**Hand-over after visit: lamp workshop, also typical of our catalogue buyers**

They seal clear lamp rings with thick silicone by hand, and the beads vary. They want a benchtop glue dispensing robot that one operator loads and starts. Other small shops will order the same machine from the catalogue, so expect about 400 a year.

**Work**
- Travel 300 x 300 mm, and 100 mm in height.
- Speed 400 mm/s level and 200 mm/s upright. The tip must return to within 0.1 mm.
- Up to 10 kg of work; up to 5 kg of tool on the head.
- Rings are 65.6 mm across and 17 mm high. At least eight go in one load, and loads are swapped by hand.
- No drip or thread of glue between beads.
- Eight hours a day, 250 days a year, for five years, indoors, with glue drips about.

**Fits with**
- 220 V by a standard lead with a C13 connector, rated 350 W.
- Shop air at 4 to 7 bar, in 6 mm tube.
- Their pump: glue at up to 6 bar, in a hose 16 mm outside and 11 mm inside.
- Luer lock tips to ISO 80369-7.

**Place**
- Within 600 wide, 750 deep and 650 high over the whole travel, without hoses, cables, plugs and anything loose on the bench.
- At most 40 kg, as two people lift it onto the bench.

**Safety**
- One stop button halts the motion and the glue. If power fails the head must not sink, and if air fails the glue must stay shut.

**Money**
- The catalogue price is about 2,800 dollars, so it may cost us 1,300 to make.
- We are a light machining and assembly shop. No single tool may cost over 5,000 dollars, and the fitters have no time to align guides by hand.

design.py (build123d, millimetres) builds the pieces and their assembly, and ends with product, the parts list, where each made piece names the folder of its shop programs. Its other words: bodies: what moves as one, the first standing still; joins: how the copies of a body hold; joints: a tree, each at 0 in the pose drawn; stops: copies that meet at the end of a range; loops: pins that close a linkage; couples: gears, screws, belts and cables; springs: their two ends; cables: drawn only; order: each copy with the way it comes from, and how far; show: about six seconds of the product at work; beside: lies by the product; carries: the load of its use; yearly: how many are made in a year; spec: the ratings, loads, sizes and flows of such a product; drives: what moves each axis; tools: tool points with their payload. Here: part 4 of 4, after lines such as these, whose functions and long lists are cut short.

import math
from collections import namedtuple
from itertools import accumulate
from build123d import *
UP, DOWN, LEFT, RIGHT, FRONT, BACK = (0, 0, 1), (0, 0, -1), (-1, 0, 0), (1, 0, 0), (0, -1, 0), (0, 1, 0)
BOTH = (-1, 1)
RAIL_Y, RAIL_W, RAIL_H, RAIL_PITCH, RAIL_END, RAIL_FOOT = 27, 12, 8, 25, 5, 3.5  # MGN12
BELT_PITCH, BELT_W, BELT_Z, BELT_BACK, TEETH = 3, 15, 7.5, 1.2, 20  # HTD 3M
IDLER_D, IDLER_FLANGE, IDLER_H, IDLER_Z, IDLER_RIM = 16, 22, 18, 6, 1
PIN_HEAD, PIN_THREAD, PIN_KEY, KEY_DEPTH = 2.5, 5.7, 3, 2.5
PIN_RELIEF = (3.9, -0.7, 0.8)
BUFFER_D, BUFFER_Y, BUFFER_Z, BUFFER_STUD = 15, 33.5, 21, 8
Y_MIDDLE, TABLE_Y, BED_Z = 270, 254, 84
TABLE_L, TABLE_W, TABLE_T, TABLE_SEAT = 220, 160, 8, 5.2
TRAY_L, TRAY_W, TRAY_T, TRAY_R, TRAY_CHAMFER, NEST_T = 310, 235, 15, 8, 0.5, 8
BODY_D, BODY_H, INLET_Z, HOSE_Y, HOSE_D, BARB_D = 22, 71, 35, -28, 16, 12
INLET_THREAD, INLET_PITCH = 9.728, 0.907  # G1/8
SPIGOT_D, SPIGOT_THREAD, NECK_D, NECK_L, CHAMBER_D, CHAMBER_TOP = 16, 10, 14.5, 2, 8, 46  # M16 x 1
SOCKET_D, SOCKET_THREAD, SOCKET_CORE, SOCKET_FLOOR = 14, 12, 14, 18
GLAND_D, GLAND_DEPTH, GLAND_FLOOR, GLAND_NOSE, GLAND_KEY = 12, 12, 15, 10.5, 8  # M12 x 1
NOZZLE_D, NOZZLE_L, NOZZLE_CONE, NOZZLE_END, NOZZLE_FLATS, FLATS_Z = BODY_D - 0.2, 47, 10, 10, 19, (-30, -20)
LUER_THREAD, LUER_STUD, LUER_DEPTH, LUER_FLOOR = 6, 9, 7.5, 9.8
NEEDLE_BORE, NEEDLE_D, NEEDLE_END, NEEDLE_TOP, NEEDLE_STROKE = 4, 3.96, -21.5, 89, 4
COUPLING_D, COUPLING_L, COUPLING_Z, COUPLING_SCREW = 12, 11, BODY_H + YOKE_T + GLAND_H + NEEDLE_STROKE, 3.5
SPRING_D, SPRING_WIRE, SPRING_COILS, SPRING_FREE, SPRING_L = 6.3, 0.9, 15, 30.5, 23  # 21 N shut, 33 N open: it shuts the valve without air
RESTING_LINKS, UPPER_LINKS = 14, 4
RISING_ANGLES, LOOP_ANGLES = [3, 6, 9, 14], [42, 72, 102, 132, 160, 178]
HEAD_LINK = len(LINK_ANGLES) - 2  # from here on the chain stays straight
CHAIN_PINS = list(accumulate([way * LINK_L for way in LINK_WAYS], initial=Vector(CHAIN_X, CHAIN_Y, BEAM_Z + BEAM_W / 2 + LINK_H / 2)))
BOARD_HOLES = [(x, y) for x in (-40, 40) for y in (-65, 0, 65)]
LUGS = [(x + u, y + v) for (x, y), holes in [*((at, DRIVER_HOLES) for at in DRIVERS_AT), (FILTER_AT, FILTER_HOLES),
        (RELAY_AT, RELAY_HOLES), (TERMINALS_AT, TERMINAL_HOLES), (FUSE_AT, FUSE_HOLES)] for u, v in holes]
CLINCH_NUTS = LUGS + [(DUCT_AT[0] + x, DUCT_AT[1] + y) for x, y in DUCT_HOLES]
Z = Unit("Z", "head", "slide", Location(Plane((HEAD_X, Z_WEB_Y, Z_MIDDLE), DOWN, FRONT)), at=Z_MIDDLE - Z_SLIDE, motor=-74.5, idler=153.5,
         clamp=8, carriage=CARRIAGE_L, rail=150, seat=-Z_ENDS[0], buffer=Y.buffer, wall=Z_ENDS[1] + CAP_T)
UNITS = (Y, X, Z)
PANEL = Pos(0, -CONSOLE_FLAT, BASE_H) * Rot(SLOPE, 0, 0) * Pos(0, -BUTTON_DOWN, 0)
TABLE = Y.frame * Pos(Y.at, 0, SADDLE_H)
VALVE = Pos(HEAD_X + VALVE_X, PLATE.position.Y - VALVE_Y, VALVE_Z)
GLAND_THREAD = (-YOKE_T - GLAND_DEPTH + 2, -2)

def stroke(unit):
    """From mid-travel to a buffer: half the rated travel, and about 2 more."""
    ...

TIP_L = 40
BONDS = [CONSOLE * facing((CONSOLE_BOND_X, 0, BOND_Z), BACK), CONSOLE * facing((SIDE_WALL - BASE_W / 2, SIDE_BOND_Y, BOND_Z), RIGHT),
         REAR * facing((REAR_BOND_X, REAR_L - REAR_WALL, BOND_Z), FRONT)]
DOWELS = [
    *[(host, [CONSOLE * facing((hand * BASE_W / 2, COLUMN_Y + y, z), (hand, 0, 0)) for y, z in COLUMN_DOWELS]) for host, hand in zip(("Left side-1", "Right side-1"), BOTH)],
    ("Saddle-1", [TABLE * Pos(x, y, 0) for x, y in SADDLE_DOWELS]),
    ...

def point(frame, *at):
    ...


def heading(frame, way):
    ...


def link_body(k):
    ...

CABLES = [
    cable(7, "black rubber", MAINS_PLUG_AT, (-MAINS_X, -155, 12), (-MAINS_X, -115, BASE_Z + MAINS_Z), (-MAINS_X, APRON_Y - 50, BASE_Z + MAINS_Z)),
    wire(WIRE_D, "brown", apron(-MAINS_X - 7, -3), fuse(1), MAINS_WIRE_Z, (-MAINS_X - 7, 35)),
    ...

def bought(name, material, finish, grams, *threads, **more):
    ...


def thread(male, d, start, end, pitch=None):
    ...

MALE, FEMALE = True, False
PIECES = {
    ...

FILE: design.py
    "Glue elbow": bought("brass elbow R1/8, sealant on its thread, with barbed 11 mm hose tail", "brass", "brass", 28,
                         thread(MALE, INLET_THREAD, (0, -12.5, 0), (0, -5.5, 0), INLET_PITCH)),
    "Hose end": bought("polyethylene glue hose 16 x 11, 10 bar", "LDPE", "#e4e6ee plastic", 3),
    "Hose clip": bought("worm-drive hose clip 12 to 20", "stainless steel", "stainless steel", 12),
    "Luer adapter": bought("Luer lock adapter M6", "stainless steel", "stainless steel", 5, thread(MALE, 6, 0, LUER_STUD)),
    "Tip": bought("tapered dispensing tip, Luer lock", "PP", "#ff7a30 plastic", 1),
    "Work ring": bought("clear lamp ring, the work", "PC", "clear", 15, prop=True),
}
for name, threads in {
    "Tensioner": [thread(FEMALE, 5, IDLER_Z, 0)],
    "Idler pin": [thread(MALE, 5, PIN_RELIEF[1], -PIN_THREAD)],
    "Valve body": [thread(MALE, SPIGOT_D, -NECK_L, -SPIGOT_THREAD, 1), thread(FEMALE, GLAND_D, BODY_H, BODY_H - GLAND_DEPTH, 1)],
    "Nozzle": [thread(FEMALE, SPIGOT_D, 0, -SOCKET_THREAD, 1)],
    "Rod coupling": [thread(FEMALE, 4, COUPLING_L, NEEDLE_TOP - COUPLING_Z)],
    "Gland": [thread(MALE, GLAND_D, *GLAND_THREAD, 1)],
}.items():
    PIECES[name]["threads"] = threads


# Bodies and joints
def copies(name, count=1, batch=0):
    """The names of count copies of a piece; batch picks the first, second or third such set."""
    return [f"{name}-{batch * count + k + 1}" for k in range(count)]


def kit(counts, batch=0):
    return [copy for name, count in counts.items() for copy in copies(name, count, batch)]


def ones(*names):
    return [f"{name}-1" for name in names]


def dowels(host):
    return [copy for k, (name, pair) in enumerate(DOWELS) if name == host for copy in copies("Dowel", 2, k)]


CARRIED = {"Guide block": 2, "Block screw": 8, "Belt clamp": 1, "Clamp cover": 1, "Grip screw": 4, "Home flag": 1, "Flag screw": 2}
STANDING = {"Motor screw": 4, "Tensioner": 1, "Tensioner screw": 2, "Idler pin": 1, "Idler spacer": 1, "Inner ring": 2,
            "Buffer nut": 2, "Home sensor": 1, "Sensor screw": 2}
MOTORS = (["Motor-1", "Rotor-1"], ["Motor-2", "Rotor-2"], ones("Brake motor", "Brake rotor"))
BELTS = ("Long belt-1", "Long belt-2", "Short belt-1")
CARRIAGES = ("Saddle-1", "Carriage-1", "Carriage-2")
BUFFERS = (copies("Buffer", 2), ones("Home buffer", "Long buffer"), copies("Buffer", 2, 1))
LOOP_PIN = RESTING_LINKS + len(RISING_ANGLES)
SENSE = (-1, 1, -1)  # Y counts rearward, X to the right, Z upward
TURN_PER_MM = 360 / (TEETH * BELT_PITCH)

# Belts run and the spring is squeezed; each is listed with the body that carries its fixed end or its wheels
BODIES = {
    "frame": [],
    "table": kit(CARRIED, 0) + ones("Saddle", "Table plate", "Tray nest", "Tray", "Work ring") + kit({"Saddle clamp screw": 2, "Table screw": 4, "Nest screw": 4, "Tray pin": 3})
    + dowels("Saddle-1"),
    "head": kit(CARRIED, 1) + kit(STANDING, 2) + kit({"Draw screw": 1, "Cover screw": 4, "Chain end": 1, "Chain screw": 2, "Lead grommet": 1}, 1) + dowels("Carriage-1")
    + ones("Carriage", "Z housing", "Z top cap", "Z bottom cap", "Z cover", "Motor hood", "Hood floor", "Chain shelf", "Short belt", "Brake motor")
    + ones("Buffer spacer", "Hood grommet") + BUFFERS[2] + copies("Shelf nut", 2) + ["Chain cable tie-2", f"Chain link-{HEAD_LINK}"]
    + kit({"Carriage clamp screw": 2, "Head screw": 4, "Short rail": 2, "Short rail screw": 12, "Top cap screw": 6, "Bottom cap screw": 2, "Hood floor screw": 4, "Shelf screw": 2}),
    "slide": kit(CARRIED, 2) + kit({"Carriage": 1, "Carriage clamp screw": 2}, 1) + dowels("Carriage-2") + dowels("Tool plate-1")
    + ones("Tool plate", "Valve bracket", "Pinch screw", "Valve body", "Needle guide", "Nozzle seal", "Nozzle", "Luer adapter", "Tip",
           "Luer seal", "Valve spring", "Valve yoke", "Gland", "Air cylinder", "Glue elbow", "Hose end", "Hose clip")
    + kit({"Needle seal": 2, "Tool plate screw": 4, "Bracket screw": 2, "Yoke screw": 2, "Valve post": 4, "Post screw": 4, "Cylinder screw": 4, "Air elbow": 2}),
    "needle": ones("Needle", "Rod coupling", "Rod lock nut", "Needle screw", "Cylinder rod"),
    **{f"{u.name} rotor": MOTORS[k][1:] + kit({"Pulley": 1, "Pulley screw": 2}, k) for k, u in enumerate(UNITS)},
    **{f"{u.name} idler": kit({"Idler": 1, "Outer ring": 2}, k) for k, u in enumerate(UNITS)},
    **{link_body(k): [f"Chain link-{k}"] for k in range(RESTING_LINKS, HEAD_LINK)},
}
JOINTS, STOPS, COUPLES, DRIVES = [], [], [], []
for k, (u, sense, speed) in enumerate(zip(UNITS, SENSE, (400, 400, 200))):
    ends = [sense * (end * stroke(u) - u.at) for end in BOTH]
    rotor, idler, n = f"{u.name} rotor", f"{u.name} idler", k + 1
    JOINTS += [
        {"name": u.name, "type": "slide", "on": u.on, "moves": u.moves, "at": list(point(u.frame, u.at, 0, RAIL_H)), "axis": heading(u.frame, (sense, 0, 0)), "range": sorted(ends)},
        {"name": rotor, "type": "hinge", "on": u.on, "moves": rotor, "at": list(point(u.frame, u.motor, 0, 0)), "axis": heading(u.frame, UP)},
        {"name": idler, "type": "hinge", "on": u.on, "moves": idler, "at": list(point(u.frame, u.idler, 0, IDLER_Z + IDLER_H / 2)), "axis": heading(u.frame, UP)},
    ]
    STOPS += [{"joint": u.name, "at": at, "between": [CARRIAGES[k], buffer]} for at, buffer in zip(ends, BUFFERS[k])]
    COUPLES += [
        # The clamp is no wheel: it grips one run of the belt, and goes 60 for each turn of the pulley
        {"follows": rotor, "drive": u.name, "ratio": -sense * TURN_PER_MM, "between": [f"Pulley-{n}", f"Belt clamp-{n}"], "belt": BELTS[k]},
        {"follows": idler, "drive": rotor, "between": [f"Idler-{n}", f"Pulley-{n}"], "belt": BELTS[k]},
    ]
    # 0.85 N m running and 1.2 N m holding, for Z 1.13 and 1.6, on a pitch radius of 9.55. The brake holds 157 N; slide, valve and a 5 kg tool weigh 63 N.
    rated, peak = (119, 167) if u is Z else (89, 125)
    DRIVES.append({"joint": u.name, "by": MOTORS[k], "rated": rated, "peak": peak, "speed": speed, "brake": u is Z})
JOINTS.append({"name": "needle", "type": "slide", "on": "slide", "moves": "needle", "at": list(VALVE.position), "axis": DOWN, "range": [0, NEEDLE_STROKE]})
STOPS += [{"joint": "needle", "at": 0, "between": ["Cylinder rod-1", "Air cylinder-1"]}, {"joint": "needle", "at": NEEDLE_STROKE, "between": ["Rod coupling-1", "Gland-1"]}]
DRIVES.append({"joint": "needle", "by": ["Air cylinder-1", "Cylinder rod-1"], "rated": 105, "peak": 184, "speed": 100})  # at 0.4 and 0.7 MPa
# A chain link swings 30 degrees one way, and the straight links at both ends are hinged too
JOINTS += [{"name": link_body(k), "type": "hinge", "on": link_body(on), "moves": link_body(k), "at": list(CHAIN_PINS[max(k, on)]), "axis": FRONT}
           for k, on in [(k, k - 1) for k in range(RESTING_LINKS, LOOP_PIN)] + [(k - 1, k) for k in range(HEAD_LINK, LOOP_PIN, -1)]]


# Order of assembly
def put(names, way=UP, travel=40):
    return {"put": [names] if isinstance(names, str) else names, "from": list(way), "travel": travel}


def first(*names):
    return {"put": list(names)}


def group(name, steps, way, travel):
    return [{"group": name, "steps": steps}, put("@" + name, way, travel)]


def from_both_ends(name, count, ways=(LEFT, RIGHT), travel=45):
    return [put(copies(name, count, batch), way, travel) for batch, way in enumerate(ways)]


def dowel_steps(host):
    return [put(copies("Dowel", 2, k), heading(pair[0], UP), 20) for k, (name, pair) in enumerate(DOWELS) if name == host]


def drive_steps(k, rails, rail_screws):
    """Rails, blocks, motor, idler, belt and clamp onto the web of unit k."""
    u, n = UNITS[k], k + 1
    up, down, along, across = [heading(u.frame, way) for way in (UP, DOWN, RIGHT, BACK)]
    return [
        put(rails, up, 60), put(rail_screws, up, 60), put(copies("Guide block", 2, k), along, 260),
        *group(f"{u.name} motor", [
            first(*MOTORS[k]), put(f"Pulley-{n}", up), *[put(screw, way, 15) for screw, way in zip(copies("Pulley screw", 2, k), (along, across))],
        ], down, 110),
        put(copies("Motor screw", 4, k), down, 90),
        *group(f"{u.name} wheel", [
            first(f"Idler-{n}"), put([f"Inner ring-{2 * n - 1}", f"Outer ring-{2 * n - 1}"], down), put(f"Idler spacer-{n}", up),
            put([f"Inner ring-{2 * n}", f"Outer ring-{2 * n}"], up), put(f"Idler pin-{n}", up), put(f"Tensioner-{n}", down),
        ], up, 60),
        # The clamp is screwed to the belt on the bench; the belt is then looped over both flanges while the tensioner is slack.
        *group(f"{u.name} belt", [first(BELTS[k]), put(f"Belt clamp-{n}", up), put(f"Clamp cover-{n}", across), put(copies("Grip screw", 4, k), across)], up, 60),
        put(copies("Tensioner screw", 2, k), up, 60), put(f"Home sensor-{n}", up, 60), put(copies("Sensor screw", 2, k), up, 60),
    ]


def screwed_in(name, k, end):
    """Into the channel of unit k, and along it into its end wall."""
    return {"put": [name], "path": [heading(UNITS[k].frame, move) for move in ((-end * BUFFER_STUD, 0, 0), (0, 0, 60))]}


def buffer_steps(k):
    steps = []
    for end, buffer, nut in zip(BOTH, BUFFERS[k], copies("Buffer nut", 2, k)):
        steps += [{"group": f"{buffer} with nut", "steps": [first(buffer), put(nut, heading(UNITS[k].frame, (end, 0, 0)))]}, screwed_in(f"@{buffer} with nut", k, end)]
    return steps


def carriage_steps(k, clamp_screws):
    up, behind = heading(UNITS[k].frame, UP), heading(UNITS[k].frame, LEFT)
    return [
        *group(f"{UNITS[k].name} carriage", [first(CARRIAGES[k]), *dowel_steps(CARRIAGES[k]), put(f"Home flag-{k + 1}", behind), put(copies("Flag screw", 2, k), behind)], up, 60),
        put(copies("Block screw", 8, k) + clamp_screws, up, 60),
    ]


def bond_steps(k):
    """Tag k of the bonding leads, between two toothed washers."""
    return [put(copy, heading(BONDS[k], UP), 60) for copy in (f"Earth lock washer-{k + 3}", f"Earth tag-{k + 6}", f"Earth lock washer-{k + 6}", f"Bond screw-{k + 1}")]


PANEL_OUT, PANEL_IN = heading(PANEL, UP), heading(PANEL, DOWN)
ORDER = [
    first("Y bed-1"), *dowel_steps("Y bed-1"), put("Lead grommet-1"), put("Tie mount-1", DOWN), put("Mount screw-1", DOWN),
    *drive_steps(0, copies("Long rail", 2), copies("Long rail screw", 28)),
    put("Cross member-2", FRONT), *group("bridge member", [first("Cross member-3"), *dowel_steps("Cross member-3")], BACK, 40),
    *from_both_ends("Bed screw", 4, (BACK, FRONT)), put("Y draw screw-1", FRONT), *buffer_steps(0),
    {"group": "left side", "steps": [first("Left side-1"), *dowel_steps("Left side-1"), *bond_steps(1)]}, {"put": ["@left side"], "path": [[0, 0, 5], [-70, 0, 0]]},
    {"group": "right side", "steps": [first("Right side-1"), *dowel_steps("Right side-1")]}, {"put": ["@right side"], "path": [[0, 0, 5], [70, 0, 0]]},
    *group("console", [
        first("Console-1"), put(["Push button-1", "Push button-2", "Stop button-1", "Start button-1"], PANEL_OUT),
        {"put": copies("Button nut", 3) + ["Stop button nut-1"], "path": [list(Vector(PANEL_IN) * 32), [0, 60, 0]]},
        put("Mains inlet-1", FRONT), put(["Mains switch-1", "Rocker-1"], FRONT), *bond_steps(0),
        *from_both_ends("Console cap", 1), *from_both_ends("Console cap screw", 4), put("Cross member-1", BACK), put(copies("Housing screw", 4), BACK),
    ], FRONT, 40),
    *group("rear", [
        first("Rear housing-1"), put("Fan-1", FRONT), put(copies("Fan screw", 4), FRONT), *bond_steps(2),
        put(ones("Pendant socket", "Rear grommet", "Solenoid valve"), BACK), put(kit({"Jack post": 2, "Solenoid screw": 2}), BACK),
        put(copies("Jack nut", 2), FRONT), *from_both_ends("Rear cap", 1), *from_both_ends("Rear cap screw", 2),
        put("Cross member-4", FRONT), put(copies("Housing screw", 4, 1), FRONT),
    ], BACK, 40),
    put(copies("Ledge screw", 16)),
    *group("electrics", [
        first("Bottom panel-1"), put(copies("Clinch nut", len(CLINCH_NUTS)) + copies("Standoff", len(BOARD_HOLES)) + copies("Earth stud", 2), DOWN, 20),
        put(ones("Power supply", "Mains filter", "Stop relay", "Terminal strip", "Fuse holder", "Wiring duct", "Motion board") + copies("Stepper driver", 3)),
        *[put(copy) for copy in copies("Earth tag", 5)], put(copies("Earth lock washer", 2)), put(copies("Earth nut", 2)),
        put(copies("Lug screw", len(LUGS)) + copies("Board screw", len(BOARD_HOLES)) + copies("Duct screw", 2)), put("Duct lid-1"),
        put(copies("Earth lock washer", 4, 2), DOWN, 20), put(copies("Supply screw", 4), DOWN, 20),
    ], DOWN, 60),
    put(copies("Bottom screw", 6) + copies("Foot", 4), DOWN), put(copies("Foot screw", 4), DOWN),
    {"put": ["Loom cable tie-1"], "in_place": "tied"}, put(copies("Deck", 2)), put(copies("Deck screw", 4) + copies("Cover stand", 2)), put(copies("Stand screw", 4)),
    *carriage_steps(0, copies("Saddle clamp screw", 2)),
    put("Y end plate-1", FRONT), put(copies("End plate screw", 2, 0), FRONT), put("Y end plate-2", BACK), put(copies("End plate screw", 2, 2), BACK),
    put("Y cover-1"), put(copies("End plate screw", 2, 1), FRONT), put(copies("End plate screw", 2, 3), BACK),
    put("Table plate-1"), put(copies("Table screw", 4)), *group("nest", [first("Tray nest-1"), put(copies("Tray pin", 3))], UP, 40),
    put(copies("Nest screw", 4)), put("Tray-1"), put("Work ring-1"),
    put("Left column-1", LEFT), put(copies("Column screw", 4), LEFT, 45), {"put": ["Riser grommet-1"], "path": [[-18.5, 0, 0], [0, 0, -70]]},
    {"group": "beam", "steps": [
        first("Beam-1"), *dowel_steps("Beam-1"), *drive_steps(1, copies("Long rail", 2, 1), copies("Long rail screw", 28, 1)),
        *carriage_steps(1, copies("Carriage clamp screw", 2)),
    ]},
    put("@beam", RIGHT), put(copies("Beam screw", 4), LEFT, 45), put("Right column-1", RIGHT), put(kit({"Column screw": 4, "Beam screw": 4}, 1), RIGHT, 45),
    put("Draw screw-1", RIGHT, 55), {"put": ["Lead grommet-3"], "path": [[10, 0, 0], [0, -50, 0]]},
    {"put": ["Column grommet-1"], "path": [[-10, 0, 0], [0, 0, 100]]}, *buffer_steps(1), put("Beam lid-1", BACK), put(copies("Beam lid screw", 6), BACK),
    *from_both_ends("Column cap", 2, (UP, DOWN)), *from_both_ends("Column cap screw", 4, (UP, DOWN)),
    put("X cover-1", FRONT), put(copies("Cover screw", 4), FRONT),
    *group("Z unit", [
        first("Z housing-1"), put("Lead grommet-2", FRONT, 60),
        *drive_steps(2, copies("Short rail", 2), copies("Short rail screw", 12)), *carriage_steps(2, copies("Carriage clamp screw", 2, 1)),
        put("Z bottom cap-1", DOWN), put(copies("Bottom cap screw", 2) + ["Draw screw-2"], DOWN),
    ], FRONT, 90),
    put(copies("Head screw", 4), FRONT, 70),
    *group("hood", [
        first("Motor hood-1"), put("Hood floor-1", DOWN), put(copies("Hood floor screw", 4), DOWN), put("Hood grommet-1", BACK),
        *group("shelf", [first("Chain shelf-1"), put(copies("Shelf nut", 2), DOWN)], BACK, 40), put(copies("Shelf screw", 2), BACK),
    ], BACK, 80),
    put("Z top cap-1"), put(copies("Top cap screw", 6)), screwed_in("Buffer spacer-1", 2, 1), *buffer_steps(2), put("Z cover-1", FRONT), put(copies("Cover screw", 4, 1), FRONT),
    # The chain is bought as one length; its links snap into each other
    put("Chain end-1"), *[{"put": [link], "in_place": "opened"} for link in copies("Chain link", HEAD_LINK) + ["Chain end-2"]], put(copies("Chain screw", 4), UP, 30),
    {"put": copies("Chain cable tie", 2), "in_place": "tied"},
    *group("tool", [first("Tool plate-1"), *dowel_steps("Tool plate-1"), put("Valve bracket-1", FRONT), put(copies("Bracket screw", 2), FRONT)], FRONT, 200),
    put(copies("Tool plate screw", 4), FRONT, 80),
    # The valve is built and leak-tested on the bench. With the pinch screw slack and the two yoke screws out, it lifts from the clamp whole.
    *group("valve", [
        first("Valve body-1"), put("Needle guide-1", DOWN), put("Needle seal-1"),
        *group("yoke", [first("Valve yoke-1"), put(copies("Valve post", 4)), put(copies("Post screw", 4), DOWN)], UP, 20),
        put("Gland-1", UP, 50), put("Needle-1", UP, 150), put("Valve spring-1", UP, 50),
        *group("cylinder", [first("Air cylinder-1", "Cylinder rod-1"), put("Rod lock nut-1", DOWN), put("Rod coupling-1", DOWN), put(copies("Air elbow", 2), RIGHT)], UP, 40),
        put(copies("Cylinder screw", 4)), put("Needle screw-1", FRONT), put("Glue elbow-1", FRONT),
        *group("nozzle", [first("Nozzle-1"), put(["Needle seal-2", "Nozzle seal-1"]), put("Luer seal-1", DOWN), put("Luer adapter-1", DOWN)], DOWN, 40),
        put("Tip-1", DOWN),
    ], UP, 260),
    put(copies("Yoke screw", 2), UP, 130), put("Pinch screw-1", RIGHT), put("Hose end-1"), put("Hose clip-1"),
    put("Cord plug-1", FRONT), put("Pendant plug-1", BACK), put(copies("Plug thumbscrew", 2), BACK), put(ones("Pendant", "Mains plug", "Air plug", "Glue coupling")),
    put(ones("Air regulator", "Regulator knob", "Air gauge") + copies("Regulator bowl", 2)),
]

BEAD_R = VALVE.position.Y - TABLE_Y
BEAD = [{"X": -VALVE.position.X - BEAD_R * math.sin(math.radians(a)), "Y": BEAD_R * (1 - math.cos(math.radians(a)))} for a in range(30, 360, 20)] + [{"X": 0, "Y": 0}]

product = {
    "name": "Benchtop glue dispensing robot",
    "yearly": 400,
    "pieces": PIECES,
    "bodies": BODIES,
    "joins": [
        *[[copy, "Bottom panel-1", "press"] for copy in copies("Clinch nut", len(CLINCH_NUTS)) + copies("Standoff", len(BOARD_HOLES)) + copies("Earth stud", 2)],
        *[[nut, "Chain shelf-1", "press"] for nut in copies("Shelf nut", 2)],
        *[[outer, f"Idler-{k + 1}", "press"] for k in range(3) for outer in copies("Outer ring", 2, k)],
        *[[pin, "Tray nest-1", "press"] for pin in copies("Tray pin", 3)],
        *[[dowel, host, "press"] for k, (host, pair) in enumerate(DOWELS) for dowel in copies("Dowel", 2, k)],
        *[[grommet, host, "snap"] for grommet, host in zip(copies("Lead grommet", 3) + ["Riser grommet-1"], ones("Y bed", "Z housing", "Left column", "Left side"))],
        ["Column grommet-1", "Left column-1", "snap"], ["Hood grommet-1", "Motor hood-1", "snap"], ["Rear grommet-1", "Rear housing-1", "snap"],
        ["Duct lid-1", "Wiring duct-1", "snap"],
        ["Loom cable tie-1", "Tie mount-1", "tie"], *[[f"Chain cable tie-{n}", f"Chain end-{n}", "tie"] for n in (1, 2)],
        ["Tray-1", "Tray nest-1", "rests"], ["Work ring-1", "Tray-1", "rests"],
        ["Mains inlet-1", "Console-1", "snap"], ["Mains switch-1", "Console-1", "snap"],
        ["Cord plug-1", "Mains inlet-1", "press"], ["Pendant plug-1", "Pendant socket-1", "press"],  # plugged in by hand, held by their contacts
        ["Needle guide-1", "Valve body-1", "press"], ["Valve bracket-1", "Valve body-1", "clamp"],
        ["Tip-1", "Luer adapter-1", "press"],  # a quarter turn in the Luer lock draws it onto the taper
        ["Hose end-1", "Glue elbow-1", "press"],  # the last 25 of the glue hose, pushed over the barbs
        ["Hose clip-1", "Hose end-1", "clamp"],
    ],
    "joints": JOINTS,
    "stops": STOPS,
    "couples": COUPLES,
    "loops": [{"between": [link_body(LOOP_PIN - 1), link_body(LOOP_PIN)], "at": list(CHAIN_PINS[LOOP_PIN]), "axis": FRONT}],
    "drives": DRIVES,
    "tools": [
        {"on": "Tool plate-1", "at": list(point(VALVE, 0, 0, -NOZZLE_L - TIP_L)), "payload_kg": 5},
        {"on": "Tray-1", "at": list(point(TABLE, 0, 0, TABLE_T + NEST_T + TRAY_T)), "payload_kg": 10},
    ],
    "springs": [{"copy": "Valve spring-1", "from": ["slide", list(point(VALVE, 0, 0, COUPLING_Z - SPRING_L))], "to": ["needle", list(point(VALVE, 0, 0, COUPLING_Z))]}],
    "cables": CABLES,
    "order": ORDER,
    "show": [
        {"move": {"needle": NEEDLE_STROKE}, "seconds": 0.2},
        *[{"move": at, "seconds": 0.15, "steady": True} for at in BEAD],
        {"move": {"needle": 0}, "seconds": 0.2},
        {"move": {"Z": 75}, "seconds": 0.6},
        {"move": {"X": -140, "Y": -130}, "seconds": 1.2},
        {"move": {"X": 0, "Y": 0}, "seconds": 1.2},
        {"move": {"Z": 0}, "seconds": 0.6},
    ],
    "carries": [{"on": ["Tray-1"], "newtons": 100}, {"on": ["Tool plate-1"], "newtons": 50}],
    "beside": ones("Pendant", "Air regulator", "Regulator knob", "Air gauge") + copies("Regulator bowl", 2),
    "spec": {
        "grams": 35000,
        "volts": 220,
        "watts": 350,
        "loads": [{"in": copy, "bar": 6} for copy in ones("Valve body", "Nozzle", "Hose end")],
        "flows": [{"of": "glue", "bar": 6, "in": list(point(VALVE, 0, HOSE_Y, INLET_Z + 26)), "out": list(point(VALVE, 0, 0, -NOZZLE_L - 10)),
                   "open": {"needle": NEEDLE_STROKE}, "shut": {"needle": 0}, "bore": 0.8}],
    },
}
